**Kick-off: XZ linear slide stage for technical colleges**

A purchasing group of public technical colleges is about to tender for a benchtop XZ linear slide stage. Students will use it for light milling, dispensing and inspection. The vertical slide is driven by a stepper motor; the horizontal one is set by hand. We plan for 300 a year. This is a middle-priced product: cost matters, but not ahead of the tasks below.

**Work**
- Travel: 50 mm horizontal, at least 70 mm vertical.
- Payload: 10 kg, raised and lowered at 75 mm/s.
- Downward working force: 450 N at the tool mounting face, also at 75 mm/s.
- Horizontal force: 300 N from any side at that face. The horizontal slide must stay where it was set.
- One hand moves the horizontal slide against 100 N.
- Vertical steps: 0.05 mm or finer.
- With the supply off or unplugged, the payload should stay where it is.

**Fits**
- Tool adapters: nine M5 threads, in three columns 65 mm apart and three rows 30 mm apart.
- Motor: NEMA 23 face, with a 38.1 mm pilot and holes on a 47.14 mm square.
- Drivers: the colleges' cabinets supply 24 V and 2.8 A a phase. The motor must unplug at the stage.

**Size and place**
- At most 370 mm wide, 220 mm deep and 500 mm high, handles included, with the slides anywhere in their travel.
- At most 16 kg, so that one person can carry it to another bench.
- Dry indoor workshop, with plastic and aluminium chips. The stage may be bolted down.

**Upkeep**
- The tender asks for wearing parts in catalogue sizes that more than one supplier sells.
- Routine greasing must need no dismantling.

Materials, processes and suppliers are open.

## Design

## What the tool does to the frame

Pressing down with 450 N pushes the tool face up and tips the column backward. A 300 N push toward the rear adds to it. The motor can also stall against a clamped tool, so its peak thrust counts as a load case.

## Which slide carries which

| Choice | Taken | Alternative | Why it loses |
|---|---|---|---|
| Order | Z column on the X saddle | X slide on the Z carriage | It puts the tool 72 mm further out. Stall moment at the column foot: 1,357 N × 145 mm = 197 N m; the joint opens at 120 |
| Guides | Size 20 profile rails, bedded all along | Two 16 mm shafts held at their ends | 300 N bends them up to 0.05 mm over 225 mm, a whole permitted step |
| Z screw | Ball screw 16 x 5 | Trapezoidal, about 35 % efficient | 450 N would take 1.0 N m; the motor gives about 0.4 at speed |
| Motor | In line, on top | Beside the column, with a belt | Saves height that the limit doesn't ask for |
| Frame | Milled plates | Castings | At 300 a year they need patterns, and the same faces still have to be milled |

Both slides share one set of main sizes: end plates 225 mm apart, screw axis 30 mm above the bed, moving plate 50 mm above it. Risers, rails, blocks, screws, nut housings and bearings are therefore common. Risers are needed because the nut's flange is 40 mm across its flats and a block on its rail is only 30 mm high; at 20 mm they leave 10 mm under the flange.

## Travel against rail length

All rails are 210 mm long.

- **X:** two blocks a rail, 82 mm apart. At 25 mm from centre their seals end 103.25 mm out, on a rail that ends at 105. The travel is thus 50 mm.
- **Z:** one block a rail, with a scraper above and below it. They span 112 mm. With 80 mm of working stroke and 2 mm of overrun at each end they sweep 196 mm. Two blocks of 77.5 mm would sweep 239 mm.

A boss under each nut housing runs in a slot of the bed and ends the travel. On Z it wears a polyurethane ring, since the motor, or a load with the brake released, can drive it home.

## Thrust, torque and holding

- **Z motor:** 1.2 N m holding gives 1,200 × 2π × 0.9 / 5 = 1,357 N peak. 450 N needs 0.4 N m, a third of that. 75 mm/s is 900 rpm.
- **Lifting:** 10 kg and a 1.9 kg carriage weigh 117 N and need 0.10 N m.
- **Z brake:** without power a ball screw runs back, and a tool of over about 4 kg would run down. 117 N turns the screw with at most 117 × 5 / 2π = 93 N mm, or 0.09 N m. A brake on the motor's rear shaft holds 1.5 N m by springs, and 24 V releases it. It adds 42 mm of height and 0.46 kg.
- **Step:** 5 mm / 200 = 0.025 mm.
- **Z blocks:** 1,357 N × 35 mm from tool face to screw = 47 N m, or 24 on each block. At a tool thread 65 mm off centre, 1,357 N × 65 mm / 2 adds 44. The catalogue allows 200.
- **X by hand:** 100 N needs 0.09 N m, or 2.8 N on the wheel's rim at 31.5 mm radius.
- **X lock:** a ball screw runs back, and 300 N turns it with 0.21 N m. A slit clamp presses on the 10 mm shaft with 1 kN. At a friction of 0.15 it holds 2 × 0.15 × 1,000 × 5 = 1.5 N m.

The Z screw hangs from the top plate: a lock nut clamps the upper bearing's inner ring against the screw's shoulder. The lower ring stands 0.5 mm clear of its shoulder, and its grub screws are tightened last.

## Keeping the column's foot shut

Four M8 screws at 12 kN hold each edge of the 16 mm back plate. On 15 mm of contact the joint opens at 48 kN × 15/6 mm = 120 N m. At rated load, with the tool at the top, it sees 450 N × 73 mm + 300 N × 183 mm = 88 N m. A stall alone gives 99 N m. These need 8.8 and 9.9 kN a screw after scatter and settling; the tightening torque for that is still to be set.

The bottom plate reaches behind the back plate, so its four M6 screws into the saddle go in from above.

## Lining up without jamming

Pairs of 5 mm dowels place the risers, end plates and column. Dowel pitch scatters by up to ±0.05 mm, while a pin has at most 0.008 mm of room in its hole. For each pair the mating piece therefore has one round hole and one slot, 5.03 x 6 mm.

Rails lie against a lip on the riser. One row of blocks lies against a rib under the moving plate; the other floats until it is tightened. A shim picked between 0.3 and 0.7 mm lets the nut run at the screw's height.

## Pieces and processes

Steel would add about 10 kg to the six largest plates alone, which rules it out.

| Pieces | Material | Process and what it asks |
|---|---|---|
| Base, two X end plates, saddle, bottom, back, top and carriage plates | 6061-T6, anodised | Milled from plate in two or three set-ups; the back plate also stands upright for its ends |
| Risers (4) | 6061-T6, anodised | Milled from bar; seat, lip and dowel holes in one set-up |
| Nut housings (2), motor bracket, shaft clamp, rail scrapers (4) | 6061-T6, anodised | Milled from sawn bar; bores open to straight tools |
| Housing shims (2) | Stainless 304 | Laser-cut; one outline for all thicknesses |
| Socket bracket | DC01, yellow zinc | Laser-cut, one bend |

Bought: rails and blocks, ball screws, KFL001 bearings, lock nuts, motor with brake, coupling, handwheel, clamping lever, socket, grease nipples, buffer and fasteners.

## Leads and plug

The motor and its socket both ride on the column, so the six leads between them, four for the motor and two for its brake, don't flex. The keyed M12 socket is rated 5 A against 2.8 A and faces the rear. The brake draws about 0.5 A from the cabinet's 24 V. The cabinet must feed it only once the driver holds the motor, or a heavy tool drops at switch-on, and must cut it together with the driver so that the brake grips. The driver's cable hangs slack over 50 mm of travel.

## Assembly and upkeep

1. Dowels, risers, rails and blocks go onto the base. Each riser is pushed toward the screw, and each rail against its lip, while it is tightened.
2. Screw, nut, housing, bearings and end plates go on as one set.
3. The shim is picked and the saddle screwed down, housing last. The shaft clamp is drawn onto the shaft by its lever before its own screws are tightened.
4. The Z slide is built flat. Its screw is laid in before the blocks, the end plates go on from the two ends, and the carriage plate follows. The column is then stood on the saddle's dowels.
5. Motor and coupling drop in; the lower coupling screw is tightened through a window in the motor bracket.

Block nipples face outward, and the nuts' nipples are angled for a grease gun.

## Check against the brief

- Travel: met, 50 and 80 mm against 50 and 70.
- 10 kg, and 450 N, at 75 mm/s: not shown. 10 kg needs 0.10 N m, but 450 N takes all of the motor's estimated 0.4, before seal friction. Motor torque at 900 rpm on 24 V is to be tested; without a reserve, a stronger motor is needed. The axial load on the upper flange bearing, 450 N and 1,357 N in a stall, must be checked against its rating and tested.
- 300 N from any side: met at the column joint, 88 of 120 N m. The X lock has a margin of seven by calculation; its friction is to be tested, and so is the axial play that X keeps when locked. Until then it isn't shown that X stays where it was set; too much play would call for a lock on the saddle itself.
- 100 N by hand: met, 2.8 N at the wheel's rim before the friction of guides, seals and bearings; even 0.5 N m in all would take only 16 N.
- Step: met, 0.025 mm against 0.05. Axial play in the single bearing and nut isn't taken out, so a reversal of load can cost more than a step; to be measured, and if it does, both must be preloaded.
- Payload stays put without power: met, the brake holds 1.5 N m against 0.09. How far the load sinks before the brake's springs close is to be tested.
- Tool adapters, NEMA 23: met, nine M5 at 65 and 30 mm; 38.1 mm pilot, holes on 47.14 mm.
- 24 V, plug: met for the motor, 2.8 A through a 5 A socket. Open for the brake: the colleges must be asked whether their cabinets can switch its 0.5 A as described.
- Size: met, 306 x 193 x 481 mm against 370 x 220 x 500, with the clamp lever locked, when it reaches past the wheel.
- Mass: met, about 14.9 kg against 16, though over my first budget of 13.
- Catalogue wearing parts: **missed** for the ball screws, whose ends are ground to drawing; met for the guides and flange bearings. Before release both screws must take an end form that several makers list, with bearings and end plates to suit; whether the X clamp and handwheel still find room on it has to be worked out.
- Greasing: met at the blocks; a gun's reach to the two nuts is to be tested.
- Chips: to be tested. The frame is open, and the X rails rely on the block seals; if chips get past, X needs scrapers or covers.
- Cost: not costed; due before release.

Other trade-offs and open points:

- The wheel has no handle. One would pass 8 mm above the bench and trap the fingers round it wherever the wheel doesn't overhang the bench's edge, and the stage is carried from bench to bench. The wheel is turned by its rippled rim, gripped from above: the rim too clears the bench by only 8.5 mm.
- A working force of 450 N exceeds the stage's own weight of 146 N, so it must be bolted down for such work.
- X has no scale, and Z no limit switch.
- A stall together with the full rearward push would open the column joint: 99 + 55 = 154 N m against 120. The back plate must become thicker before release.
- The bearings' rims are as cast and must be checked against their recesses for each lot.

The changes due before release aren't in the model yet: it still has ball screws with ends ground to drawing, and the 16 mm back plate.

design.py (build123d, millimetres) builds the pieces and their assembly, and ends with product, the parts list, where each made piece names the folder of its shop programs. Its other words: bodies: what moves as one, the first standing still; joins: how the copies of a body hold; joints: a tree, each at 0 in the pose drawn; after: joints that move first; holds_by: the pair that keeps a setting, or hand, or load; stops: copies that meet at the end of a range; couples: gears, screws, belts and cables; followers: pushed along until they touch; cables: drawn only; order: each copy with the way it comes from, and how far; show: about six seconds of the product at work; limbs: a latch, tab or flap that bends as part of its piece; carries: the load of its use; yearly: how many are made in a year; spec: the ratings, loads, sizes and flows of such a product; drives: what moves each axis; tools: tool points with their payload; unit: two parts of one bought reducer or screw; tolerances: datums, sizes and fits that matter, by piece. Part 1 of 2:

FILE: design.py
"""XZ linear slide stage: a stepper-driven vertical slide on the saddle of a hand-driven horizontal slide."""
import math

from build123d import *


def grid(dx, dy, x=0, y=0):
    """The four corners of a rectangle dx by dy about (x, y)."""
    return [(x + i * dx / 2, y + j * dy / 2) for i, j in ((-1, -1), (1, -1), (1, 1), (-1, 1))]


def row(pitch, count, y=0):
    """Evenly spaced places along x, centred on x = 0."""
    return [((k - (count - 1) / 2) * pitch, y) for k in range(count)]


def polar(radius, angle):
    return radius * math.cos(math.radians(angle)), radius * math.sin(math.radians(angle))


# Edges, holes and fasteners
EDGE = 0.5  # chamfer round both faces of a plate, and lead-in of a bore
CORNER = 1  # radius of a plate's corners
LEAD_IN = 0.3  # chamfer of a dowel hole
PITCH = {3: 0.5, 4: 0.7, 5: 0.8, 6: 1, 8: 1.25}  # ISO coarse threads
CLEAR = {3: 3.4, 4: 4.5, 5: 5.5, 6: 6.6, 8: 9}  # ISO 273 clearance holes
HEAD = {3: (5.5, 2.5), 4: (7, 3), 5: (8.5, 4), 6: (10, 5), 8: (13, 6)}  # ISO 4762 head and key
RUN_OUT = 3  # pitches of core hole under a blind thread
COUNTERBORE = {5: 10.4, 6: 10.4, 8: 15}  # one size takes M5 and M6 heads and leaves 0.8 of wall at the carriage's edges
SINK = {5: 5.5, 6: 6.5, 8: 8.5}  # usual depth of a counterbore
DOWEL_D, DOWEL_L, DOWEL_DEPTH = 5, 12, 7  # ISO 2338 m6 in H7 holes
DOWEL_SLOT_L, DOWEL_SLOT_W = DOWEL_D + 1, DOWEL_D + 0.03  # for the second dowel of each pair, along the line through both
FLANK_BAND, WIDTH_BAND = 0.02, 0.01  # plus or minus, on the place of that slot's flanks and on its gauged width
EDGE_THREAD = 16  # depth of the threads in the edges of plates

# Common to both slides: x along the travel, y across, z up from the bed
SPAN = 225  # between the end plates
END_T = 15
AXIS_H = 30  # screw axis above the bed
END_H = 2 * AXIS_H
PASSAGE = 32  # through an end plate, for the lock nut and its socket spanner of 28

# Size 20 profile rail and its standard block, HGH20CA, on both slides
RAIL_L, RAIL_W, RAIL_H, RAIL_WAIST = 210, 20, 17.5, 14.6
RAIL_PITCH = 60
RAIL_HOLES = row(RAIL_PITCH, 4)
RAIL_HOLE, RAIL_COUNTERBORE, RAIL_SINK = 6, 9.5, 8.5
BLOCK_W, BLOCK_H, BLOCK_GAP, BLOCK_LAND, BLOCK_PLAY = 44, 30, 4.6, 8, 0.15
BLOCK_BODY, BLOCK_CAP, BLOCK_SEAL, SEAL_SCREW_H = 50.5, 9.7, 2.3, 1.5  # 77.5 over all
BLOCK_ALONG, BLOCK_ACROSS = 36, 32
BLOCK_THREAD = 6
CAP_W = BLOCK_W - 0.6
PORT_X, PORT_H = 31, 25.5  # M4 grease ports in the sides of the end caps: nipples outside, plugs inside
PORT_THREAD, GREASE_WAY = 5, 1.5
FUNNEL_AF, FUNNEL_H, FUNNEL_D, FUNNEL_THREAD = 5, 1.6, 4, 4  # flush nipple, for a gun's pointed nozzle

# Riser under each rail. The rail is pushed against its lip, which is cut in one set-up with the dowel holes.
RISER_H = 20
LIP_W, LIP_H = 4, 3  # on the side toward the screw, lower than the blocks' gap
RISER_SCREWS = row(RAIL_PITCH, 3)
RISER_DOWELS = row(150, 2)
RISER_SINK = 9
DECK = RISER_H + BLOCK_H  # underside of saddle and carriage above their beds
RIB_W, RIB_H, RIB_SHORT = 4, 2, 10  # under saddle and carriage: one row of blocks lies against it, the other floats until tightened

# KFL001 oval flange bearing, 63 x 38 over its flange
FLANGE_BOLTS = row(48, 2)
FLANGE_W, FLANGE_EAR, FLANGE_T, FLANGE_HOLE = 38, 15, 5.5, 7
FLANGE_BOSS, FLANGE_H, EAR_ROOT = 34, 11.5, 30
INSERT_D, INSERT_W, INSERT_Z = 28, 8, 2.5
RING_D, RING_FROM, RING_TO = 19, 1, 17
GRUB_Z, GRUB_L, GRUB_ANGLES = 14.5, 4, (45, 135)
GATE_ANGLE, GATE_W, GATE_H, GATE_DEPTH = 115, 8, 3, 1  # where the casting's gate was trimmed off the rim
SEAT_D, SEAT_DEPTH = FLANGE_W + 0.1, 1.5  # bored recess in an end plate, which centres the flange by its round rim
SEAT_EAR_R = FLANGE_EAR / 2 + 0.3  # room for the ears
EAR_SLOPE = math.degrees(math.atan2((EAR_ROOT - FLANGE_EAR) / 2, FLANGE_BOLTS[1][0]))
BEARING_AT = SPAN / 2 + SEAT_DEPTH  # from the middle of the span

# Ball screw 16 x 5 with its DIN 69051 flanged nut, about the middle of the span
SCREW_D, LEAD, BALL_R, GROOVE_DEPTH = 16, 5, 1.7, 1.3
JOURNAL_D, DRIVE_D = 12, 10  # the journals are h6, a slip fit in the bearings
DRIVE_PLAY, NUT_PLAY = 0.03, 0.02  # off the drive end and off the nut's body
CLAMP_PLAY = 0.06  # off the length of the drive end that turns in the open clamp
SHOULDER = BEARING_AT - RING_TO
FLOAT = 0.5  # between the far shoulder and its bearing, whose grub screws are tightened last
LOCK_SEAT = BEARING_AT - RING_FROM
LOCK_NUT_D, LOCK_NUT_FACE, LOCK_NUT_H, LOCK_NUT_SLOT = 21, 18, 7.6, 3  # GUK M12 x 1 with a nylon locking ring
JOURNAL_END, SCREW_END = 123, 160
FLAT_L, FLAT_DEPTH = 14, 0.5  # for the handwheel's set screw
NUT_D, NUT_L, NUT_FLANGE_D, NUT_FLANGE_T, NUT_FLATS = 28, 50, 48, 10, 40
NUT_BOLTS = [polar(38 / 2, a) for a in (0, 45, 135, 180, 225, 315)]
NIPPLE_ANGLE, NIPPLE_SEAT, NIPPLE_AT, NIPPLE_THREAD = -22.5, 23.5, -5.5, 5.5  # DIN 71412 C M6, its head along the screw
NIPPLE_AF, NIPPLE_BODY, NIPPLE_Z, NIPPLE_HEAD = 9, 12.5, 8, 6.5
NIPPLE_TURNS = (20, -10)  # for the gun's coupler: on X up toward the gap beside the saddle, on Z away from the block

# Nut housing, about the screw's axis, with the boss that ends the travel in a slot of the bed
HOUSING_W, HOUSING_L, HOUSING_CHAMFER = 52, 40, 8
SHIM_T, SHIM_CORNER = 0.5, 2  # on the housing; picked from 0.3 to 0.7 to the measured gap, so that the nut runs at the screw's height
HOUSING_UP, HOUSING_DOWN = DECK - AXIS_H - SHIM_T, AXIS_H - 1
HOUSING_ALONG, HOUSING_ACROSS = 24, 40
HOUSING_SCREWS = grid(HOUSING_ALONG, HOUSING_ACROSS)
HOUSING_THREAD, NUT_THREAD = 11, 12
STOP_D, STOP_H, STOP_AT = 20, 6, -9
BUFFER_D, BUFFER_STRETCH = 32, 0.6  # ring round the Z boss, which takes a crash of the motor or a sinking load
SLOT_PLAY, SLOT_DEPTH = 1, 6
RELIEF_AT = -(HOUSING_L + NUT_FLANGE_T) / 2  # in saddle and carriage, over the flat of the nut's flange
RELIEF_L, RELIEF_W, RELIEF_R, RELIEF_DEPTH = 18, 34, 5, 0.5

# X slide
BASE_L, BASE_W, BASE_T = SPAN + 2 * END_T, 190, 10
X_RAILS, X_BLOCKS = 140, 82  # between the rails, and between the blocks of one rail
X_TRAVEL, X_NOW = 50, 3
X_END_W = 140
X_END_SCREWS = (-55, -20, 20, 55)
X_END_DOWELS = (-35, 35)
BENCH_HOLES = grid(140, 84)  # M6, to bolt it down before a tool is fitted; each pair is reached with the saddle at the other end
SADDLE_L, SADDLE_T = 160, 12
SADDLE_W = BASE_W  # covers the rear blocks as it does the front ones

# Z slide
COLUMN_W = 150
COLUMN_Y = -33  # face of the back plate from the X screw
BACK_T = 16  # with four M8 at 12 kN in each edge, the joints stay shut up to 120 N m
BACK_HOLES = grid(196, 60)
Z_RAILS = 106
Z_STROKE, Z_NOW = 80, -6
Z_OVERRUN = 2  # from each end of the working stroke to the buffer
Z_TRAVEL = Z_STROKE + 2 * Z_OVERRUN
Z_END_SCREWS = (-60, -20, 20, 60)
BOTTOM_PINS, TOP_PINS = (-46, 46), (-40, 40)  # unlike, so that the ends cannot be swapped
BACK_LINE = -AXIS_H - BACK_T / 2  # middle of the back plate from the Z screw
TOP_DEPTH = END_H + BACK_T + 2  # with a wall behind its counterbores
BOTTOM_DEPTH = 120  # reaches behind the back plate, where it is screwed to the saddle
FOOT_LINE = -68  # from the Z screw
FOOT_SCREWS = grid(124, 24, y=FOOT_LINE)
FOOT_DOWELS = row(80, 2, FOOT_LINE)
CARRIAGE_L = 120
CARRIAGE_T, CARRIAGE_SINK = 15, 8.5
TOOL_HOLES = [spot for y in (-65, 0, 65) for spot in row(30, 3, y)]  # M5

# Scraper above and below each Z block, which pushes chips off the open rail before they reach the seals
SCRAPERS = 100  # between the carriage's outer rows of screws
SCRAPER_L, SCRAPER_H = 12, 18
SCRAPER_GAP, SCRAPER_SIDE_GAP = 0.2, 0.5  # over the rail and beside it
SCRAPER_HOLES = [(0, -BLOCK_ACROSS / 2), (0, BLOCK_ACROSS / 2)]
SCRAPER_NOTCH_W, SCRAPER_NOTCH_H = RAIL_W + 2 * SCRAPER_SIDE_GAP, RAIL_H + SCRAPER_GAP - (BLOCK_H - SCRAPER_H)

# NEMA 23 stepper motor
MOTOR_W, MOTOR_L, MOTOR_FLAT = 56.4, 56, 36
MOTOR_FLANGE, MOTOR_REAR = 5, 11
MOTOR_FRONT = 11  # from the flange's face to the poles
MOTOR_HOLES, MOTOR_HOLE = grid(47.14, 47.14), 5.1
MOTOR_PILOT, MOTOR_PILOT_H = 38.1, 1.6
MOTOR_SHAFT_D, MOTOR_SHAFT_L = 8, 21
MOTOR_NOTCH_D, MOTOR_NOTCHES = 5, 32  # two half-round notches in each side of the flange
ROTOR_D, STATOR_SLOTS_D, POLE_W, POLES = 30, 48, 5, 8
MOTOR_BEARING_D, MOTOR_BEARING_W = 22, 7  # 608
TIE_SCREWS = grid(30, 30)  # their heads lie in the rear cap
OUTLET_Z, OUTLET_W, OUTLET_H = 7 - MOTOR_L, 9, 4  # grommet of the leads
BRAKE_D, BRAKE_L, BRAKE_SHAFT, BRAKE_OUTLET = 50, 42, 14, 2  # on the rear cap; holds the load when the power fails
BRAKE_DISC_D, BRAKE_DISC_T, BRAKE_GAP = 36, 3, 0.3

# Motor bracket and coupling
BRACKET_W, BRACKET_H, BRACKET_R = 57, 56, 3
BRACKET_BORE = 34
PILOT_BORE, PILOT_DEPTH = 38.15, 2.5  # NEMA 23 pilot
SPIGOT_D, SPIGOT_H = PASSAGE - 0.04, 2  # in the top plate's passage, which is bored in one set-up with the bearing's recess
THROAT_D, THROAT_H = 29, 3  # lets the lock nut's socket spanner through
WINDOW_W, WINDOW_H, WINDOW_R, WINDOW_Z = 26, 34, 6.5, 34  # for the coupling's screws
BRACKET_THREAD, MOTOR_THREAD = 13, 9
COUPLING_D, COUPLING_L, COUPLING_HUB, COUPLING_Z = 25, 30, 8, 19
COUPLING_SLIT, COUPLING_SCREW_X, COUPLING_SEAT = 0.8, 8.5, 4

# Shaft clamp, about the X screw's axis, and its lever
CLAMP_T, CLAMP_REAR, CLAMP_UP = 16, 22, 12
CLAMP_FRONT, CLAMP_DOWN, CLAMP_SLIT = 16, 29, 1
CLAMP_SCREWS = row(12, 2, -22)  # tightened last, once the lever has drawn the clamp onto the shaft
LEAF_T, LEAF_L, LEAF_SLOT = 2, 12, 7  # the slit ends in a cross slot, which leaves a leaf for the upper jaw to bend on
LEAF_X = LEAF_T / 2 - CLAMP_FRONT
LEAF_SLOT_X = LEAF_X + (LEAF_T + LEAF_SLOT) / 2
LEVER_X, LEVER_ANGLE = 10.5, 64  # behind the screw; from +x, with the collar just seated on the open jaw
LOCKED, FREE = -45, 25  # from there: 37 degrees close the jaw, 8 more squeeze the shaft with 1 kN, which holds 1.5 N m
JAW_SHUT = math.degrees(-LOCKED / 360 * PITCH[6] / (LEVER_X - LEAF_X))
WASHER_D, WASHER_BORE, WASHER_T = 12, 6.4, 1.6  # ISO 7089 M6
LEVER_L, LEVER_H, LEVER_HUB, LEVER_HUB_H = 45, 30, 14, 20
LEVER_COLLAR, LEVER_SEAT, LEVER_STUD = 10, 4, 25
LEVER_THREAD = LEVER_STUD + 1  # from the clamp's top

# Handwheel, from the end of its hub
WHEEL_AT, WHEEL_D = 146, 63
WHEEL_HUB, WHEEL_HUB_L, WHEEL_BOSS = 20, 8, 25
RIM_FROM, RIM_TO, RIM_BORE, RIPPLES = 14, 27, 39, 20
WEB_FROM, WEB_TO = 19, 23
SET_SCREW_Z, SET_SCREW_L = 4.5, 6

# Motor socket on the top plate, and the leads
SOCKET_X, SOCKET_BACK, SOCKET_H = 38, 28, 16  # right of the Z screw, behind it, above the top plate
SOCKET_D, SOCKET_FLAT, SOCKET_THREAD, SOCKET_PLAY = 12, 5.4, 8, 0.1  # M12 x 1 with one flat
SOCKET_FLANGE_D, SOCKET_NUT_D, SOCKET_NUT_H = 15, 17, 5
CONTACTS, CUP_D, CUP_L = [polar(2.9, a) for a in range(-90, 270, 60)], 2, 4  # four for the motor, then two for its brake
SLEEVE_WALL, SLEEVE_L = 0.3, 7  # heat-shrink over each solder joint
SHEET_T, SHEET_R = 2.5, 2.5
TAB_W, TAB_L, TAB_CORNER = 17, 21, 2
TAB_HOLES = row(8, 2, 16)
TAB_THREAD = 8
LEAD_D = 1.5


def across(ys, spots):
    """A pattern repeated at each of the places ys across a slide."""
    return [(x, y + v) for y in ys for x, v in spots]


X_LINES, Z_LINES = (-X_RAILS / 2, X_RAILS / 2), (-Z_RAILS / 2, Z_RAILS / 2)
X_BLOCK_SPOTS = across(X_LINES, row(X_BLOCKS, 2))
Z_BLOCK_SPOTS = across(Z_LINES, [(0, 0)])  # one block on each rail, under the carriage's middle eight screws, 36 x 32
SADDLE_SCREWS, CARRIAGE_SCREWS = [[p for x, y in spots for p in grid(BLOCK_ALONG, BLOCK_ACROSS, x, y)] for spots in (X_BLOCK_SPOTS, Z_BLOCK_SPOTS)]
SCRAPER_SPOTS = across(Z_LINES, row(SCRAPERS, 2))
SCRAPER_SCREWS = [(x + u, y + v) for x, y in SCRAPER_SPOTS for u, v in SCRAPER_HOLES]
X_RIB, Z_RIB = [lines[0] + (BLOCK_W + RIB_W) / 2 for lines in (X_LINES, Z_LINES)]
BASE_END_SCREWS = across(X_END_SCREWS, row(SPAN + END_T, 2))
BASE_DOWELS = across(X_LINES, RISER_DOWELS) + across(X_END_DOWELS, row(SPAN + END_T, 2))
Z_AXIS_Y = COLUMN_Y - AXIS_H
SADDLE_THREADS = [(x, Z_AXIS_Y - y) for x, y in FOOT_SCREWS]
SADDLE_DOWELS = [(x, Z_AXIS_Y - y) for x, y in FOOT_DOWELS]
BACK_SCREWS = [(x, BACK_LINE) for x in Z_END_SCREWS]
BOTTOM_DOWELS, TOP_DOWELS = [[(x, BACK_LINE) for x in pins] for pins in (BOTTOM_PINS, TOP_PINS)]
TAB_SCREWS = [(x - SOCKET_X, y - SOCKET_BACK) for x, y in TAB_HOLES]

LOW = (Align.CENTER, Align.CENTER, Align.MIN)
HIGH = (Align.CENTER, Align.CENTER, Align.MAX)


# Features that many pieces share. A face is a plane whose normal points out of the metal.
def plate(length, width, thickness, y=0, z=0, corner=CORNER):
    with BuildPart() as blank:
        with BuildSketch(Plane.XY.offset(z)):
            with Locations((0, y)):
                RectangleRounded(length, width, corner)
        extrude(amount=thickness)
        levels = blank.edges().group_by(Axis.Z)
        chamfer(levels[0] + levels[-1], EDGE)
    return blank.part


def on(face, spots):
    return Locations(*[face.location * Pos(x, y) for x, y in spots])


def upper(z):
    return Plane.XY.offset(z)


def lower(z):
    """The underside at height z. Its y runs against the piece's, which turned() undoes."""
    return Plane((0, 0, z), x_dir=(1, 0, 0), z_dir=(0, 0, -1))


def turned(spots):
    return [(x, -y) for x, y in spots]


def drilled(face, spots, d):
    with on(face, spots):
        Hole(d / 2)


def counterbored(face, spots, size, sink=None):
    with on(face, spots):
        CounterBoreHole(CLEAR[size] / 2, COUNTERBORE[size] / 2, sink or SINK[size])


def tapped(face, spots, size, depth=None):
    with on(face, spots):
        Hole(size / 2, depth)
        if depth:
            Hole((size - PITCH[size]) / 2, depth + RUN_OUT * PITCH[size])


def reamed(face, spots, d, depth=None, lead=LEAD_IN):
    with on(face, spots):
        Hole(d / 2, depth)
        Cone(d / 2, d / 2 + lead, lead, align=HIGH, mode=Mode.SUBTRACT)


def dowel_slot(face, spot):
    """Clocks a piece about its first dowel, and leaves the distance between the two dowels free."""
    with BuildSketch(face) as slot:
        with Locations(spot):
            SlotOverall(DOWEL_SLOT_L, DOWEL_SLOT_W)
    extrude(slot.sketch, amount=-DOWEL_DEPTH, mode=Mode.SUBTRACT)
    with BuildSketch(face) as mouth:
        with Locations(spot):
            SlotOverall(DOWEL_SLOT_L + 2 * LEAD_IN, DOWEL_SLOT_W + 2 * LEAD_IN)
    extrude(mouth.sketch, amount=-LEAD_IN, taper=45, mode=Mode.SUBTRACT)


def dowel_pair(face, spots):
    """A reamed hole and a slot, for two dowels that stand in the mating piece along the face's x."""
    reamed(face, spots[:1], DOWEL_D, DOWEL_DEPTH)
    dowel_slot(face, spots[1])


def stop_slot(travel, d):
    with BuildSketch() as slot:
        with Locations((STOP_AT, 0)):
            SlotOverall(travel + d, d + SLOT_PLAY)
    extrude(slot.sketch, amount=-SLOT_DEPTH, mode=Mode.SUBTRACT)


def flange_relief():
    with BuildSketch() as relief:
        with Locations((RELIEF_AT, 0)):
            RectangleRounded(RELIEF_L, RELIEF_W, RELIEF_R)
    extrude(relief.sketch, amount=RELIEF_DEPTH, mode=Mode.SUBTRACT)


def reference_rib(length, y):
    with BuildPart(mode=Mode.PRIVATE) as rib:
        with BuildSketch():
            with Locations((0, y)):
                RectangleRounded(length - RIB_SHORT, RIB_W, CORNER)
        extrude(amount=-RIB_H)
        chamfer(rib.edges().group_by(Axis.Z)[0], EDGE)
    return rib.part


def ear_room(radius):
    """Corners of the lozenge that touches a circle of this radius about each of the bearing's bolts."""
    ear = FLANGE_BOLTS[1][0]
    x, y = polar(radius, 90 - EAR_SLOPE)
    side = [(ear + x, -y), (ear + x, y), (0, y + (ear + x) * math.tan(math.radians(EAR_SLOPE)))]
    return side + [(-u, -v) for u, v in side]


def bearing_seat():
    """The recess that centres a KFL001, the screw's passage and the bearing's two threads in an end plate."""
    reamed(lower(0), [(0, 0)], SEAT_D, SEAT_DEPTH)
    with BuildSketch() as ears:
        Polygon(*ear_room(SEAT_EAR_R), align=None)
        with Locations(*FLANGE_BOLTS):
            Circle(SEAT_EAR_R)
    extrude(ears.sketch, amount=SEAT_DEPTH, mode=Mode.SUBTRACT)
    reamed(lower(SEAT_DEPTH), [(0, 0)], PASSAGE)
    tapped(lower(SEAT_DEPTH), FLANGE_BOLTS, 6)


# Made pieces
def make_base_plate():
    with BuildPart() as base:
        add(plate(BASE_L, BASE_W, BASE_T, z=-BASE_T))
        stop_slot(X_TRAVEL, STOP_D)
        tapped(upper(0), across(X_LINES, RISER_SCREWS), 6)
        reamed(upper(0), BASE_DOWELS, DOWEL_D, DOWEL_DEPTH)
        drilled(upper(0), BENCH_HOLES, CLEAR[6])
        counterbored(lower(-BASE_T), turned(BASE_END_SCREWS), 6)
    return base.part


def make_riser():
    with BuildPart() as riser:
        add(plate(RAIL_L, RAIL_W + LIP_W, RISER_H + LIP_H, y=LIP_W / 2))
        with BuildSketch(Plane.YZ):
            side, top = RAIL_W / 2, RISER_H + LIP_H
            Polygon((-side, RISER_H), (side, RISER_H), (side, top - EDGE), (side + EDGE, top), (-side, top), align=None)
        extrude(amount=RAIL_L / 2, both=True, mode=Mode.SUBTRACT)  # the seat of a size 20 rail
        tapped(upper(RISER_H), RAIL_HOLES, 5)
        counterbored(upper(RISER_H), RISER_SCREWS, 6, RISER_SINK)
        reamed(lower(0), RISER_DOWELS, DOWEL_D)
        dowel_slot(lower(0), RISER_DOWELS[1])
    return riser.part


def make_left_end_plate():
    """End plates lie about the screw's axis, the inner face on z = 0 and y pointing away from the bed."""
    foot = Plane((0, -AXIS_H, END_T / 2), x_dir=(1, 0, 0), z_dir=(0, -1, 0))
    with BuildPart() as end:
        add(plate(X_END_W, END_H, END_T))
        bearing_seat()
        tapped(foot, [(x, 0) for x in X_END_SCREWS], 6, EDGE_THREAD)
        dowel_pair(foot, [(x, 0) for x in X_END_DOWELS])
    return end.part


def make_right_end_plate():
    with BuildPart() as end:
        add(make_left_end_plate())
        tapped(upper(END_T), CLAMP_SCREWS, 5)
    return end.part


def make_saddle():
    with BuildPart() as saddle:
        add(plate(SADDLE_L, SADDLE_W, SADDLE_T))
        add(reference_rib(SADDLE_L, X_RIB))
        flange_relief()
        counterbored(upper(SADDLE_T), SADDLE_SCREWS + HOUSING_SCREWS, 5)
        tapped(upper(SADDLE_T), SADDLE_THREADS, 6)
        reamed(upper(SADDLE_T), SADDLE_DOWELS, DOWEL_D, DOWEL_DEPTH)
    return saddle.part


def make_bottom_plate():
    with BuildPart() as bottom:
        add(plate(COLUMN_W, BOTTOM_DEPTH, END_T, y=AXIS_H - BOTTOM_DEPTH / 2))
        bearing_seat()
        counterbored(upper(END_T), BACK_SCREWS, 8)
        dowel_pair(lower(0), turned(BOTTOM_DOWELS))
        counterbored(lower(0), turned(FOOT_SCREWS), 6)
        dowel_pair(upper(END_T), FOOT_DOWELS)
    return bottom.part


def make_top_plate():
    with BuildPart() as top:
        add(plate(COLUMN_W, TOP_DEPTH, END_T, y=AXIS_H - TOP_DEPTH / 2))
        bearing_seat()
        reamed(upper(END_T), [(0, 0)], PASSAGE, SPIGOT_H)
        counterbored(upper(END_T), BACK_SCREWS, 8)
        dowel_pair(lower(0), turned(TOP_DOWELS))
        counterbored(lower(0), MOTOR_HOLES, 5)
        tapped(upper(END_T), TAB_SCREWS, 3, TAB_THREAD)
    return top.part


def make_back_plate():
    with BuildPart() as back:
        add(plate(SPAN, COLUMN_W, BACK_T, z=-BACK_T))
        stop_slot(Z_TRAVEL, BUFFER_D)
        tapped(upper(0), across(Z_LINES, RISER_SCREWS), 6)
        reamed(upper(0), across(Z_LINES, RISER_DOWELS), DOWEL_D, DOWEL_DEPTH)
        drilled(upper(0), BACK_HOLES, CLEAR[6])
        for way, pins in ((-1, BOTTOM_PINS), (1, TOP_PINS)):
            edge = Plane((way * SPAN / 2, 0, -BACK_T / 2), x_dir=(0, 1, 0), z_dir=(way, 0, 0))
            tapped(edge, [(y, 0) for y in Z_END_SCREWS], 8, EDGE_THREAD)
            reamed(edge, [(y, 0) for y in pins], DOWEL_D, DOWEL_DEPTH)
    return back.part


def make_carriage_plate():
    with BuildPart() as carriage:
        add(plate(CARRIAGE_L, COLUMN_W, CARRIAGE_T))
        add(reference_rib(CARRIAGE_L, Z_RIB))
        flange_relief()
        counterbored(upper(CARRIAGE_T), CARRIAGE_SCREWS + SCRAPER_SCREWS + HOUSING_SCREWS, 5, CARRIAGE_SINK)
        tapped(upper(CARRIAGE_T), TOOL_HOLES, 5)
    return carriage.part


def make_rail_scraper():
    with BuildPart() as scraper:
        add(plate(SCRAPER_L, BLOCK_W, SCRAPER_H))
        Box(SCRAPER_L, SCRAPER_NOTCH_W, SCRAPER_NOTCH_H, align=LOW, mode=Mode.SUBTRACT)
        tapped(upper(SCRAPER_H), SCRAPER_HOLES, 5)
    return scraper.part


def make_housing_shim():
    with BuildPart() as shim:
        with BuildSketch():
            RectangleRounded(HOUSING_L, HOUSING_W, SHIM_CORNER)
        extrude(amount=SHIM_T)
        drilled(upper(SHIM_T), HOUSING_SCREWS, CLEAR[5])
    return shim.part


HOUSING_SIDE = [(HOUSING_W / 2, HOUSING_UP), (HOUSING_W / 2, HOUSING_CHAMFER - HOUSING_DOWN),
                (HOUSING_W / 2 - HOUSING_CHAMFER - STOP_H, -HOUSING_DOWN - STOP_H)]
HOUSING_OUTLINE = HOUSING_SIDE + [(-x, y) for x, y in reversed(HOUSING_SIDE)]


def make_nut_housing():
    top = Plane((0, HOUSING_UP, 0), x_dir=(0, 0, 1), z_dir=(0, 1, 0))
    underside = Plane((0, -HOUSING_DOWN, 0), x_dir=(1, 0, 0), z_dir=(0, -1, 0))
    with BuildPart() as housing:
        with BuildSketch() as outline:
            Polygon(*reversed(HOUSING_OUTLINE), align=None)
            fillet(outline.vertices(), CORNER)
        extrude(amount=HOUSING_L / 2, both=True)
        levels = housing.edges().group_by(Axis.Z)
        chamfer(levels[0] + levels[-1], EDGE)
        reamed(lower(-HOUSING_L / 2), [(0, 0)], NUT_D, lead=EDGE)  # H7 for the DIN 69051 nut
        tapped(lower(-HOUSING_L / 2), NUT_BOLTS, 5, NUT_THREAD)
        tapped(top, HOUSING_SCREWS, 5, HOUSING_THREAD)
        with BuildSketch(underside):
            Rectangle(HOUSING_W, HOUSING_L)
            with Locations((0, STOP_AT)):
                Circle(STOP_D / 2, mode=Mode.SUBTRACT)
        extrude(amount=STOP_H, mode=Mode.SUBTRACT)
        chamfer(housing.edges().group_by(Axis.Y)[0], EDGE)
    return housing.part


def make_motor_bracket():
    with BuildPart() as bracket:
        add(plate(BRACKET_W, BRACKET_W, BRACKET_H, corner=BRACKET_R))
        Cylinder(SPIGOT_D / 2, SPIGOT_H, align=HIGH)
        chamfer(bracket.edges().group_by(Axis.Z)[0], EDGE)
        with Locations((0, 0, BRACKET_H)):
            CounterBoreHole(THROAT_D / 2, BRACKET_BORE / 2, BRACKET_H - THROAT_H)
        reamed(upper(BRACKET_H), [(0, 0)], PILOT_BORE, PILOT_DEPTH, EDGE)
        with BuildSketch(Plane.XZ):
            with Locations((0, WINDOW_Z)):
                RectangleRounded(WINDOW_W, WINDOW_H, WINDOW_R)
        extrude(amount=BRACKET_W / 2, mode=Mode.SUBTRACT)
        tapped(upper(BRACKET_H), MOTOR_HOLES, 4, MOTOR_THREAD)
        tapped(lower(0), MOTOR_HOLES, 5, BRACKET_THREAD)
    return bracket.part


def make_shaft_clamp():
    top = Plane((LEVER_X, CLAMP_UP, CLAMP_T / 2), x_dir=(1, 0, 0), z_dir=(0, 1, 0))
    with BuildPart() as clamp:
        with Locations(((CLAMP_REAR - CLAMP_FRONT) / 2, 0)):
            add(plate(CLAMP_FRONT + CLAMP_REAR, CLAMP_UP + CLAMP_DOWN, CLAMP_T, y=(CLAMP_UP - CLAMP_DOWN) / 2))
        reamed(lower(0), [(0, 0)], DRIVE_D, lead=EDGE)
        counterbored(upper(CLAMP_T), CLAMP_SCREWS, 5)
        tapped(top, [(0, 0)], 6, LEVER_THREAD)
        with on(top, [(0, 0)]):
            Hole(CLEAR[6] / 2, CLAMP_UP)
        with BuildSketch():
            with Locations((LEAF_SLOT_X, 0)):
                SlotOverall(LEAF_L, LEAF_SLOT, rotation=90)
                Rectangle(CLAMP_REAR - LEAF_SLOT_X, CLAMP_SLIT, align=(Align.MIN, Align.CENTER))
        extrude(amount=CLAMP_T, mode=Mode.SUBTRACT)
    return clamp.part


def make_socket_bracket():
    """The upright stands on y = 0 to one thickness; the foot points to +y."""
    with BuildPart() as bracket:
        with BuildSketch(Plane.YZ) as section:
            Polygon((0, 0), (TAB_L, 0), (TAB_L, SHEET_T), (SHEET_T, SHEET_T), (SHEET_T, SOCKET_H), (0, SOCKET_H), align=None)
            fillet(section.vertices().sort_by_distance((SHEET_T, SHEET_T, 0))[0], SHEET_R)
            fillet(section.vertices().sort_by_distance((0, 0, 0))[0], SHEET_R + SHEET_T)
        extrude(amount=TAB_W / 2, both=True)
        fillet(bracket.edges().filter_by(Axis.Z).group_by(Axis.Y)[-1], TAB_CORNER)
        eye = Plane((0, 0, SOCKET_H), x_dir=(1, 0, 0), z_dir=(0, -1, 0))
        with BuildSketch(eye):
            Circle(TAB_W / 2)
        extrude(amount=-SHEET_T)
        with BuildSketch(eye):
            Circle(SOCKET_D / 2 + SOCKET_PLAY)
            split(bisect_by=Plane.XZ.offset(SOCKET_FLAT + SOCKET_PLAY), keep=Keep.BOTTOM)
        extrude(amount=-SHEET_T, mode=Mode.SUBTRACT)
        drilled(upper(SHEET_T), TAB_HOLES, CLEAR[3])
    return bracket.part


# Bought guides
def rail_section(length, play=0):
    w, n, h = RAIL_W / 2 + play, RAIL_WAIST / 2 + play, RAIL_H
    with BuildPart() as bar:
        with BuildSketch(Plane.YZ):
            with BuildLine():
                Polyline((0, -play), (w, -play), (w, 0.45 * h), (n, 0.58 * h), (n, 0.68 * h), (w, 0.8 * h),
                         (w, 0.92 * h + play), (w - 0.08 * h, h + play), (0, h + play), close=True)
            make_face()
            mirror(about=Plane.YZ)
        extrude(amount=length / 2, both=True)
    return bar.part


def make_rail():
    with BuildPart() as rail:
        add(rail_section(RAIL_L))
        ends = rail.edges().group_by(Axis.X)
        chamfer(ends[0] + ends[-1], LEAD_IN)
        with on(upper(RAIL_H), RAIL_HOLES):
            CounterBoreHole(RAIL_HOLE / 2, RAIL_COUNTERBORE / 2, RAIL_SINK)
    return rail.part


def make_block():
    with BuildPart() as block:
        with Locations((0, 0, BLOCK_H)):
            Box(BLOCK_BODY, BLOCK_W, BLOCK_LAND, align=HIGH)  # the ground reference sides
            chamfer(block.edges().filter_by(Axis.X).group_by(Axis.Z)[-1], EDGE)
            Box(BLOCK_BODY, BLOCK_W - 1, BLOCK_H - BLOCK_GAP, align=HIGH)
            Box(BLOCK_BODY, RAIL_W, 0.4, align=HIGH, mode=Mode.SUBTRACT)
        add(rail_section(BLOCK_BODY, BLOCK_PLAY), mode=Mode.SUBTRACT)
        with on(upper(BLOCK_H), grid(BLOCK_ALONG, BLOCK_ACROSS)):
            Hole(5 / 2, BLOCK_THREAD + 1)
    return block.part


OUTER_PORTS, INNER_PORTS = [[Plane((x, way * CAP_W / 2, PORT_H), x_dir=(1, 0, 0), z_dir=(0, way, 0)) for x in (-PORT_X, PORT_X)] for way in (-1, 1)]


def make_block_caps():
    with BuildPart() as caps:
        with Locations((BLOCK_BODY / 2, 0, BLOCK_GAP)):
            Box(BLOCK_CAP, CAP_W, BLOCK_H - BLOCK_GAP - 0.6, align=(Align.MIN, Align.CENTER, Align.MIN))
        chamfer(caps.edges().filter_by(Axis.X), EDGE)
        add(rail_section(RAIL_L, BLOCK_PLAY), mode=Mode.SUBTRACT)
        with Locations(OUTER_PORTS[1], INNER_PORTS[1]):
            CounterBoreHole(GREASE_WAY / 2, 4 / 2, PORT_THREAD)
        with Locations((PORT_X, 0, PORT_H)):
            Cylinder(GREASE_WAY / 2, PORT_H - RAIL_H, align=HIGH, mode=Mode.SUBTRACT)  # on to the balls
        mirror(about=Plane.YZ)
    return caps.part


def make_block_seals():
    """The two end seals with their screws, and the plugs of the inner grease ports."""
    face = BLOCK_BODY / 2 + BLOCK_CAP + BLOCK_SEAL
    with BuildPart() as seals:
        with Locations(*[(way * (face - BLOCK_SEAL / 2), 0, BLOCK_GAP) for way in (-1, 1)]):
            Box(BLOCK_SEAL, BLOCK_W - 1.6, BLOCK_H - BLOCK_GAP - 1.1, align=LOW)
        add(rail_section(RAIL_L, BLOCK_PLAY), mode=Mode.SUBTRACT)
        with on(upper(RAIL_H), grid(2 * face + SEAL_SCREW_H, BLOCK_ACROSS)):
            Cylinder(2.5, SEAL_SCREW_H, rotation=(0, 90, 0))
        with Locations(*INNER_PORTS):
            Cylinder(4 / 2, PORT_THREAD, align=HIGH)
    return seals.part


def make_block_nipple():
    with BuildPart() as nipple:
        Cylinder(4 / 2, FUNNEL_THREAD, align=HIGH)
        chamfer(nipple.edges().group_by(Axis.Z)[0], LEAD_IN)
        with BuildSketch():
            RegularPolygon(FUNNEL_AF / 2, 6, major_radius=False)
        extrude(amount=FUNNEL_H)
        with Locations((0, 0, FUNNEL_H)):
            CounterSinkHole(GREASE_WAY / 2, FUNNEL_D / 2, counter_sink_angle=120)
        Cylinder(GREASE_WAY / 2, 1)  # the ball that closes it
    return nipple.part


# Bought screw drive
def make_ball_screw():
    first = FLOAT - SHOULDER
    with BuildPart() as screw:
        with Locations((0, 0, first)):
            Cylinder(SCREW_D / 2, SHOULDER - first, align=LOW)
        with BuildPart(mode=Mode.PRIVATE) as turn:
            centre = SCREW_D / 2 + BALL_R - GROOVE_DEPTH
            with BuildLine() as helix:
                Helix(LEAD, LEAD, centre)
            with BuildSketch(Plane.XZ):
                with Locations((centre, 0)):
                    Circle(BALL_R)
            sweep(path=helix.line, is_frenet=True)
        turns = math.ceil(SHOULDER / LEAD)
        with Locations(*[Pos(0, 0, k * LEAD) * Rot(0, 0, 90) for k in range(-turns - 1, turns + 1)]):
            add(turn.part, mode=Mode.SUBTRACT)
        with BuildPart(mode=Mode.PRIVATE) as ends:
            with Locations((0, 0, FLOAT - BEARING_AT)):
                Cylinder(JOURNAL_D / 2, JOURNAL_END + BEARING_AT - FLOAT, align=LOW)
            with Locations((0, 0, JOURNAL_END)):
                Cylinder((DRIVE_D - CLAMP_PLAY) / 2, WHEEL_AT - JOURNAL_END, align=LOW)
            with Locations((0, 0, WHEEL_AT)):
                Cylinder((DRIVE_D - DRIVE_PLAY) / 2, SCREW_END - WHEEL_AT, align=LOW)
            rims = ends.edges().filter_by(GeomType.CIRCLE).group_by(Axis.Z)
            chamfer([rims[0][0], rims[1].sort_by(SortBy.RADIUS)[-1], rims[-1][0]], EDGE)
            with Locations((0, DRIVE_D / 2 - FLAT_DEPTH, SCREW_END)):
                Box(DRIVE_D, DRIVE_D, FLAT_L, align=(Align.CENTER, Align.MIN, Align.MAX), mode=Mode.SUBTRACT)
        add(ends.part)
    return screw.part


NIPPLE_FACE = Plane((*polar(NIPPLE_SEAT, NIPPLE_ANGLE), NIPPLE_AT), x_dir=(0, 0, -1), z_dir=(*polar(1, NIPPLE_ANGLE), 0))


def make_ball_nut():
    """The flange seats on z = 0."""
    with BuildPart() as nut:
        Cylinder(NUT_FLANGE_D / 2, NUT_FLANGE_T, align=HIGH)
        Box(NUT_FLANGE_D, NUT_FLATS, NUT_FLANGE_T, align=HIGH, mode=Mode.INTERSECT)
        drilled(upper(0), NUT_BOLTS, CLEAR[5])
        Cylinder((NUT_D - NUT_PLAY) / 2, NUT_L - NUT_FLANGE_T, align=LOW)
        chamfer(nut.edges().group_by(Axis.Z)[-1], 0.8)
        Hole(SCREW_D / 2 + 0.03)
        with Locations((0, 0, -NUT_FLANGE_T), (0, 0, NUT_L - NUT_FLANGE_T)):
            Hole(11, 1)  # the wipers lie a little deep
        with Locations(NIPPLE_FACE):
            Cylinder(5.5, 2, align=LOW, mode=Mode.SUBTRACT)
            Hole(6 / 2, NIPPLE_THREAD + 2)
            Hole(1.25, NIPPLE_SEAT - SCREW_D / 2 + 1)
    return nut.part


def make_grease_nipple():
    head = Plane((0, 0, NIPPLE_Z), x_dir=(0, 0, -1), z_dir=(1, 0, 0))
    with BuildPart() as nipple:
        Cylinder(6 / 2, NIPPLE_THREAD, align=HIGH)
        chamfer(nipple.edges().group_by(Axis.Z)[0], 0.6)
        with BuildSketch():
            RegularPolygon(NIPPLE_AF / 2, 6, major_radius=False, rotation=30)
        extrude(amount=NIPPLE_BODY)
        with BuildSketch(Plane((0, 0, NIPPLE_Z), x_dir=(0, 0, -1), z_dir=(0, -1, 0))):
            f = NIPPLE_AF / 2
            Polygon((0, 0), (3, 0), (3, f), (2.45, f + 1.4), (2.45, f + 2.8), (NIPPLE_HEAD / 2, f + 3.8), (NIPPLE_HEAD / 2, f + 4.9),
                    (1.6, f + 7.5), (0, f + 7.5), align=None)
        revolve(axis=Axis(head.origin, head.z_dir))
        with Locations(head.offset(f + 7.5)):
            Cylinder(1, 1, mode=Mode.SUBTRACT)
            with Locations((0, 0, -0.9)):
                Sphere(0.9)  # the ball that closes it
        with Locations((0, 0, -NIPPLE_THREAD)):
            Cylinder(1.25, NIPPLE_THREAD + NIPPLE_Z, align=LOW, mode=Mode.SUBTRACT)
    return nipple.part


def make_bearing_housing():
    with BuildPart() as housing:
        with BuildSketch():
            ear = FLANGE_BOLTS[1][0]
            Polygon((ear, FLANGE_EAR / 2), (0, EAR_ROOT / 2), (-ear, FLANGE_EAR / 2),
                    (-ear, -FLANGE_EAR / 2), (0, -EAR_ROOT / 2), (ear, -FLANGE_EAR / 2), align=None)
            with Locations(*FLANGE_BOLTS):
                Circle(FLANGE_EAR / 2)
            Circle(FLANGE_W / 2)
        extrude(amount=FLANGE_T)
        chamfer(housing.edges().group_by(Axis.Z)[-1], EDGE)
        Cylinder(FLANGE_BOSS / 2, FLANGE_H, align=LOW)
        fillet(housing.edges().group_by(Axis.Z)[-1], 1)
        reamed(upper(FLANGE_H), [(0, 0)], INSERT_D, FLANGE_H - INSERT_Z, 1)  # the self-aligning seat
        Hole(INSERT_D / 2 - 1.5)
        drilled(upper(FLANGE_T), FLANGE_BOLTS, FLANGE_HOLE)
        with PolarLocations(FLANGE_W / 2, 1, GATE_ANGLE):
            Box(2 * GATE_DEPTH, GATE_W, GATE_H, align=LOW, mode=Mode.SUBTRACT)
    return housing.part


def make_bearing_insert():
    """Outer ring, balls and rubber seals."""
    with BuildPart() as insert:
        with Locations((0, 0, INSERT_Z)):
            Cylinder(INSERT_D / 2, INSERT_W, align=LOW)
        Hole(RING_D / 2 + 0.05)
        with Locations((0, 0, INSERT_Z), (0, 0, INSERT_Z + INSERT_W)):
            Hole(INSERT_D / 2 - 1.5, 0.4)
    return insert.part


GRUB_FACES = [Plane((*polar(JOURNAL_D / 2 + GRUB_L, a), GRUB_Z), x_dir=(0, 0, 1), z_dir=(*polar(1, a), 0)) for a in GRUB_ANGLES]


def make_bearing_ring():
    with BuildPart() as ring:
        with Locations((0, 0, RING_FROM)):
            Cylinder(RING_D / 2, RING_TO - RING_FROM, align=LOW)
        Hole(JOURNAL_D / 2)
        chamfer(ring.edges().filter_by(GeomType.CIRCLE), LEAD_IN)
        with Locations(*GRUB_FACES):
            Hole(4 / 2, GRUB_L + 1)
    return ring.part


def make_lock_nut():
    with BuildPart() as nut:
        with BuildSketch(Plane.XZ):
            bore, face, r = JOURNAL_D / 2, LOCK_NUT_FACE / 2, LOCK_NUT_D / 2
            Polygon((bore, 0), (face, 0), (r, 0.8), (r, LOCK_NUT_H - 2.4), (face - 0.5, LOCK_NUT_H - 2.4), (face - 0.5, LOCK_NUT_H - 0.8),
                    (face - 1.3, LOCK_NUT_H), (bore, LOCK_NUT_H), align=None)
        revolve(axis=Axis.Z)
        with PolarLocations(r, 4):
            Box(LOCK_NUT_SLOT, LOCK_NUT_SLOT, LOCK_NUT_H, align=LOW, mode=Mode.SUBTRACT)
    return nut.part


def make_ring(d, bore, height):
    """A washer, or the buffer."""
    with BuildPart() as ring:
        Cylinder(d / 2, height, align=LOW)
        Hole(bore / 2)
    return ring.part


COUPLING_SEATS = [Plane((COUPLING_SCREW_X, -COUPLING_SEAT, z), x_dir=(1, 0, 0), z_dir=(0, -1, 0))
                  for z in (COUPLING_HUB / 2, COUPLING_L - COUPLING_HUB / 2)]


def make_coupling():
    with BuildPart() as coupling:
        Cylinder(COUPLING_D / 2, COUPLING_L, align=LOW)
        chamfer(coupling.edges().filter_by(GeomType.CIRCLE), EDGE)
        reamed(upper(COUPLING_L), [(0, 0)], MOTOR_SHAFT_D)
        reamed(lower(0), [(0, 0)], DRIVE_D, COUPLING_HUB)
        with Locations((0, 0, COUPLING_L / 2)):
            Cylinder(DRIVE_D / 2 + 0.5, COUPLING_L - 2 * COUPLING_HUB, mode=Mode.SUBTRACT)
        step = (COUPLING_L - 2 * COUPLING_HUB - COUPLING_SLIT) / 4
        for k, angle in enumerate((0, 180, 90, 180, 0)):
            with Locations(Pos(0, 0, COUPLING_HUB + k * step) * Rot(0, 0, angle) * Pos(6, 0, 0)):
                Box(COUPLING_D, COUPLING_D, COUPLING_SLIT, align=LOW, mode=Mode.SUBTRACT)
        with Locations((0, 0, 0), (0, 0, COUPLING_L - COUPLING_HUB)):
            Box(COUPLING_D, COUPLING_SLIT, COUPLING_HUB, align=(Align.MIN, Align.CENTER, Align.MIN), mode=Mode.SUBTRACT)
        with Locations(*COUPLING_SEATS):
            Cylinder(3, COUPLING_D, align=LOW, mode=Mode.SUBTRACT)
            Hole(CLEAR[3] / 2, COUPLING_SEAT)
            Hole(3 / 2)
    return coupling.part


# Bought motor: the flange's face on z = 0, the shaft toward +z, the leads at +x
def motor_slice(top, length):
    with BuildPart() as body:
        with BuildSketch(upper(top)) as section:
            Rectangle(MOTOR_W, MOTOR_FLAT)
            Rectangle(MOTOR_FLAT, MOTOR_W)
            corners = section.vertices().sort_by_distance((0, 0, 0))
            fillet(corners[:4], 4.5)
            fillet(corners[4:], 1)
        extrude(amount=-length)
    return body.part


def make_motor_front_cap():
    with BuildPart() as cap:
        with BuildSketch():
            RectangleRounded(MOTOR_W, MOTOR_W, 4)
        extrude(amount=-MOTOR_FLANGE)
        Cylinder(MOTOR_BEARING_D / 2 + 3, MOTOR_BEARING_W, align=HIGH)
        Cylinder(MOTOR_PILOT / 2, MOTOR_PILOT_H, align=LOW)
        chamfer(cap.edges().group_by(Axis.Z)[-1], LEAD_IN)
        drilled(upper(0), MOTOR_HOLES, MOTOR_HOLE)
        Hole(MOTOR_SHAFT_D / 2 + 1)
        Cylinder(MOTOR_BEARING_D / 2, MOTOR_FRONT, align=HIGH, mode=Mode.SUBTRACT)
        for angle in (0, 90, 180, 270):
            with Locations(*[Rot(0, 0, angle) * Pos(MOTOR_W / 2, y, 0) * Rot(0, 90, 0) for y in (-MOTOR_NOTCHES / 2, MOTOR_NOTCHES / 2)]):
                Hole(MOTOR_NOTCH_D / 2, 2)
    return cap.part


def make_motor_stator():
    length = MOTOR_L - MOTOR_FRONT - MOTOR_REAR
    with BuildPart() as stator:
        add(motor_slice(-MOTOR_FLANGE, MOTOR_L - MOTOR_FLANGE - MOTOR_REAR))
        chamfer(stator.edges().group_by(Axis.Z)[0], LEAD_IN)
        Hole(STATOR_SLOTS_D / 2, MOTOR_FRONT)
        with BuildSketch(upper(-MOTOR_FRONT)):
            Circle(STATOR_SLOTS_D / 2)
            with PolarLocations(STATOR_SLOTS_D / 2 - 4, POLES):
                Rectangle(10, POLE_W, mode=Mode.SUBTRACT)
            with PolarLocations(ROTOR_D / 2 + 0.4, POLES):
                Rectangle(2.6, 2 * POLE_W, mode=Mode.SUBTRACT)
            Circle(ROTOR_D / 2 + 0.2)
        extrude(amount=-length, mode=Mode.SUBTRACT)
    return stator.part


def make_motor_windings():
    length = MOTOR_L - MOTOR_FRONT - MOTOR_REAR
    with BuildPart() as windings:
        for k in range(POLES):
            way = polar(1, k * 360 / POLES)
            with BuildSketch(Plane((0, 0, -MOTOR_FRONT - length / 2), x_dir=(0, 0, 1), z_dir=(*way, 0)).offset(ROTOR_D / 2 + 2)):
                RectangleRounded(length + 6, POLE_W + 7, 3)
                Rectangle(length, POLE_W, mode=Mode.SUBTRACT)
            extrude(amount=5.5)
    return windings.part


def make_motor_rear_cap():
    with BuildPart() as cap:
        add(motor_slice(MOTOR_REAR - MOTOR_L, MOTOR_REAR))
        chamfer(cap.edges().group_by(Axis.Z)[0], EDGE)
        with Locations((0, 0, MOTOR_REAR - MOTOR_L)):
            Hole(STATOR_SLOTS_D / 2, 3.5)
            Hole(MOTOR_BEARING_D / 2, MOTOR_BEARING_W + 2)
            Hole(MOTOR_SHAFT_D / 2 + 1)  # the shaft goes on into the brake
        with Locations((MOTOR_W / 2, 0, OUTLET_Z)):
            Box(8, OUTLET_W, OUTLET_H, mode=Mode.SUBTRACT)
        with on(lower(-MOTOR_L), TIE_SCREWS):
            Hole(3.2, 2.5)
            with Locations((0, 0, -2.5)):
                Cylinder(2.7, 2, align=LOW)
            with Locations((0, 0, -0.5)):
                Box(3.2, 0.8, 2, mode=Mode.SUBTRACT)
                Box(0.8, 3.2, 2, mode=Mode.SUBTRACT)
    return cap.part


def make_motor_bearings():
    with BuildPart() as bearings:
        with Locations((0, 0, -MOTOR_BEARING_W), (0, 0, MOTOR_REAR - MOTOR_L - MOTOR_BEARING_W - 2)):
            Cylinder(MOTOR_BEARING_D / 2, MOTOR_BEARING_W, align=LOW)
        Hole(MOTOR_SHAFT_D / 2 + 0.03)
    return bearings.part

def make_motor_rotor():
    length = MOTOR_L - MOTOR_FRONT - MOTOR_REAR
    with BuildPart() as rotor:
        with Locations((0, 0, MOTOR_SHAFT_L)):
            Cylinder(MOTOR_SHAFT_D / 2, MOTOR_SHAFT_L + MOTOR_L + BRAKE_SHAFT, align=HIGH)
        chamfer(rotor.edges().filter_by(GeomType.CIRCLE), EDGE)
        with Locations((0, MOTOR_SHAFT_D / 2 - FLAT_DEPTH, MOTOR_SHAFT_L)):
            Box(MOTOR_SHAFT_D, MOTOR_SHAFT_D, 15, align=(Align.CENTER, Align.MIN, Align.MAX), mode=Mode.SUBTRACT)
        with Locations((0, 0, -MOTOR_FRONT - length / 2)):
            Cylinder(ROTOR_D / 2 - 2, length)  # the magnet, between two toothed cups
            with Locations((0, 0, -length / 4 - 0.75), (0, 0, length / 4 + 0.75)):
                Cylinder(ROTOR_D / 2, length / 2 - 1.5)
        with Locations((0, 0, -MOTOR_L - BRAKE_GAP)):
            Cylinder(BRAKE_DISC_D / 2, BRAKE_DISC_T, align=HIGH)  # the brake's disc
    return rotor.part


def make_motor_brake():
    """Its springs press the disc against the rear cap when the power fails. Drawn released."""
    with BuildPart() as brake:
        with Locations((0, 0, -MOTOR_L)):
            Cylinder(BRAKE_D / 2, BRAKE_L, align=HIGH)
            Hole(BRAKE_DISC_D / 2 + 1, BRAKE_DISC_T + 2 * BRAKE_GAP)
            Hole(MOTOR_SHAFT_D / 2 + 1, BRAKE_SHAFT + 1)
        chamfer(brake.edges().group_by(Axis.Z)[0], EDGE)
        with Locations((BRAKE_D / 2, 0, -MOTOR_L - BRAKE_L / 2)):
            Box(2 * BRAKE_OUTLET, 5, 4)  # outlet of its two leads
    return brake.part


def make_motor_grommet():
    """The grommet in which the four leads leave the rear cap."""
    with BuildPart() as outlet:
        with Locations((MOTOR_W / 2 - 1.5, 0, OUTLET_Z)):
            Box(5, OUTLET_W, OUTLET_H)
        chamfer(outlet.edges().group_by(Axis.X)[-1], EDGE)
    return outlet.part


# Bought handwheel and lever
SET_SCREW_FACE = Plane((0, DRIVE_D / 2 - FLAT_DEPTH + SET_SCREW_L, SET_SCREW_Z), x_dir=(1, 0, 0), z_dir=(0, 1, 0))


def make_handwheel():
    hub, boss, rim, r = WHEEL_HUB / 2, WHEEL_BOSS / 2, RIM_BORE / 2, WHEEL_D / 2
    with BuildPart() as wheel:
        with BuildSketch(Plane.XZ) as section:
            Polygon((0, 0), (hub, 0), (hub, WHEEL_HUB_L), (boss, WHEEL_HUB_L + 1), (boss + 1, WEB_FROM), (rim - 2, WEB_FROM), (rim, RIM_FROM),
                    (r, RIM_FROM), (r, RIM_TO), (rim, RIM_TO), (rim - 2, WEB_TO), (0, WEB_TO), align=None)
            fillet(section.vertices().group_by(Axis.X)[-1], 2.5)
            fillet(section.vertices().filter_by(lambda v: hub - 0.1 < v.X < rim + 0.1), 0.8)
        revolve(axis=Axis.Z)
        with Locations((0, 0, RIM_FROM - 1.5)):
            with PolarLocations(r + 3.6, RIPPLES, start_angle=180 / RIPPLES):
                Sphere(6, mode=Mode.SUBTRACT)
        reamed(lower(0), [(0, 0)], DRIVE_D, lead=EDGE)
        with Locations(SET_SCREW_FACE):
            Hole(5 / 2, SET_SCREW_L + 1)
    return wheel.part


def make_lever_stud():
    with BuildPart() as stud:
        with BuildSketch(Plane.XZ):
            Polygon((0, -LEVER_STUD), (2.4, -LEVER_STUD), (3, 0.6 - LEVER_STUD), (3, 0), (LEVER_COLLAR / 2, 0), (LEVER_COLLAR / 2, LEVER_SEAT),
                    (4.3, LEVER_SEAT), (4.3, 10), (1.7, 10), (1.7, LEVER_HUB_H - 2.5), (3.2, LEVER_HUB_H - 2.5), (3.2, LEVER_HUB_H - 0.5),
                    (0, LEVER_HUB_H - 0.5), align=None)
        revolve(axis=Axis.Z)
        with Locations((0, 0, LEVER_HUB_H - 0.5)):
            Box(7, 1, 2, mode=Mode.SUBTRACT)
    return stud.part


def make_lever_arm():
    with BuildPart() as lever:
        for x, z, w, h in ((0, 14, 8.6, 7), (0.3 * LEVER_L, 17.2, 7.6, 6), (0.65 * LEVER_L, LEVER_H - 7, 7.2, 5.6), (LEVER_L, LEVER_H - 2.5, 7, 5)):
            with BuildSketch(Plane((x, 0, z), x_dir=(0, 1, 0), z_dir=(1, 0, 0))):
                Ellipse(w / 2, h / 2)
        loft()
        fillet(lever.edges().group_by(Axis.X)[-1], 1)
        with Locations((0, 0, LEVER_SEAT)):
            Cone(LEVER_HUB / 2 - 0.5, LEVER_HUB / 2, LEVER_HUB_H - LEVER_SEAT, align=LOW)
        fillet(lever.edges().filter_by(GeomType.CIRCLE).group_by(Axis.Z)[-1], 1)
        with Locations((0, 0, LEVER_SEAT)):
            Hole(4.4, 6.3)
        with Locations((0, 0, LEVER_HUB_H)):
            CounterBoreHole(1.8, 3.4, 8)
    return lever.part


# Bought socket: its flange seats on z = 0, the mouth points to +z
def make_socket():
    with BuildPart() as socket:
        with BuildSketch():
            Circle(SOCKET_D / 2)
            split(bisect_by=Plane.XZ.offset(SOCKET_FLAT), keep=Keep.BOTTOM)
        extrude(amount=-SOCKET_THREAD)
        Cylinder(SOCKET_FLANGE_D / 2, 2, align=LOW)
        Cylinder(SOCKET_D / 2, 9, align=LOW)  # threaded M12 x 1 for the ring of the driver's plug
        with Locations((0, 0, 9)):
            CounterSinkHole(4.7, 4.7 + LEAD_IN, 7, 90)
        with Locations((0, 4.5, 2)):
            Box(1.4, 1.4, 6, align=LOW)  # the key
        add(make_socket_contacts(), mode=Mode.SUBTRACT)
    return socket.part


def make_socket_contacts():
    with BuildPart() as contacts:
        with on(upper(-SOCKET_THREAD), CONTACTS):
            Cylinder(0.6, SOCKET_THREAD + 7, align=LOW)
            Cylinder(CUP_D / 2, CUP_L, align=HIGH)
            with Locations((0, 0, SOCKET_THREAD / 2)):
                Cylinder(1.2, 2)  # the collar by which it is moulded in
    return contacts.part


def make_sleeve():
    """As shrunk onto a solder cup and its lead."""
    with BuildPart() as sleeve:
        with BuildSketch(Plane.XZ):
            cup, lead = CUP_D / 2, LEAD_D / 2
            Polygon((cup, 0), (cup, -CUP_L), (lead, -CUP_L - 1), (lead, -SLEEVE_L), (lead + SLEEVE_WALL, -SLEEVE_L),
                    (lead + SLEEVE_WALL, -CUP_L - 1), (cup + SLEEVE_WALL, -CUP_L), (cup + SLEEVE_WALL, 0), align=None)
        revolve(axis=Axis.Z)
    return sleeve.part


def make_socket_nut():
    with BuildPart() as nut:
        Cylinder(SOCKET_NUT_D / 2, SOCKET_NUT_H, align=LOW)
        chamfer(nut.edges().filter_by(GeomType.CIRCLE), EDGE)
        Hole(SOCKET_D / 2)
        with PolarLocations(SOCKET_NUT_D / 2 + 0.6, 12, start_angle=15):
            Hole(1.1)
    return nut.part


# Standard fasteners
def make_cap_screw(size, length):
    head, key = HEAD[size]
    with BuildPart() as screw:
        Cylinder(head / 2, size, align=LOW)
        chamfer(screw.edges().group_by(Axis.Z)[-1], size / 10)
        Cylinder(size / 2, length, align=HIGH)
        chamfer(screw.edges().group_by(Axis.Z)[0], size / 10)
        with BuildSketch(upper(size)):
            RegularPolygon(key / 2, 6, major_radius=False)
        extrude(amount=-0.55 * size, mode=Mode.SUBTRACT)
    return screw.part


def make_set_screw(size, length):
    with BuildPart() as screw:
        Cylinder(size / 2, length, align=HIGH)
        chamfer(screw.edges().group_by(Axis.Z)[0], 0.12 * size)
        with BuildSketch():
            RegularPolygon(size / 4, 6, major_radius=False)
        extrude(amount=-size / 2, mode=Mode.SUBTRACT)
    return screw.part


def make_dowel(d, length):
    with BuildPart() as pin:
        Cylinder(d / 2, length, align=LOW)
        chamfer(pin.edges().filter_by(GeomType.CIRCLE), d / 10)
    return pin.part


# Where things stand
def lined(frame, spots, z):
    """Places on the two rails of a slide, each turned so that its y points to the screw."""
    return [frame * Pos(x, y, z) * Rot(0, 0, 180 if y > 0 else 0) for x, y in spots]


SADDLE_TOP = BASE_T + DECK + SADDLE_T
Z_MIDDLE = SADDLE_TOP + END_T + SPAN / 2
COLUMN_TOP = Z_MIDDLE + SPAN / 2 + END_T
X_BED = Pos(0, 0, BASE_T)
Z_BED = Plane((X_NOW, COLUMN_Y, Z_MIDDLE), x_dir=(0, 0, 1), z_dir=(0, -1, 0)).location
ON_AXIS = Plane((0, 0, AXIS_H), x_dir=(0, 1, 0), z_dir=(1, 0, 0)).location
FLIP = Rot(0, 180, 0)
BEDS = (X_BED, Z_BED)
AXES = X_AXIS, Z_AXIS = [bed * ON_AXIS for bed in BEDS]
SLIDERS = X_SLIDER, Z_SLIDER = X_BED * Pos(X_NOW, 0, 0), Z_BED * Pos(Z_NOW, 0, 0)
ENDS = LEFT, RIGHT, BOTTOM, TOP = [axis * side * Pos(0, 0, SPAN / 2) for axis in AXES for side in (FLIP, Pos())]
BEARINGS = [end * Pos(0, 0, SEAT_DEPTH) * FLIP for end in ENDS]
RISERS = [p for bed, lines in zip(BEDS, (X_LINES, Z_LINES)) for p in lined(bed, across(lines, [(0, 0)]), 0)]
BLOCKS = lined(X_SLIDER, X_BLOCK_SPOTS, RISER_H) + lined(Z_SLIDER, Z_BLOCK_SPOTS, RISER_H)
HOUSINGS = [slider * ON_AXIS for slider in SLIDERS]
NUTS = [housing * Pos(0, 0, -HOUSING_L / 2) for housing in HOUSINGS]
SADDLE, CARRIAGE = [slider * Pos(0, 0, DECK) for slider in SLIDERS]
BRACKET = TOP * Pos(0, 0, END_T)
COUPLING = BRACKET * Pos(0, 0, COUPLING_Z)
MOTOR = BRACKET * Pos(0, 0, BRACKET_H) * FLIP
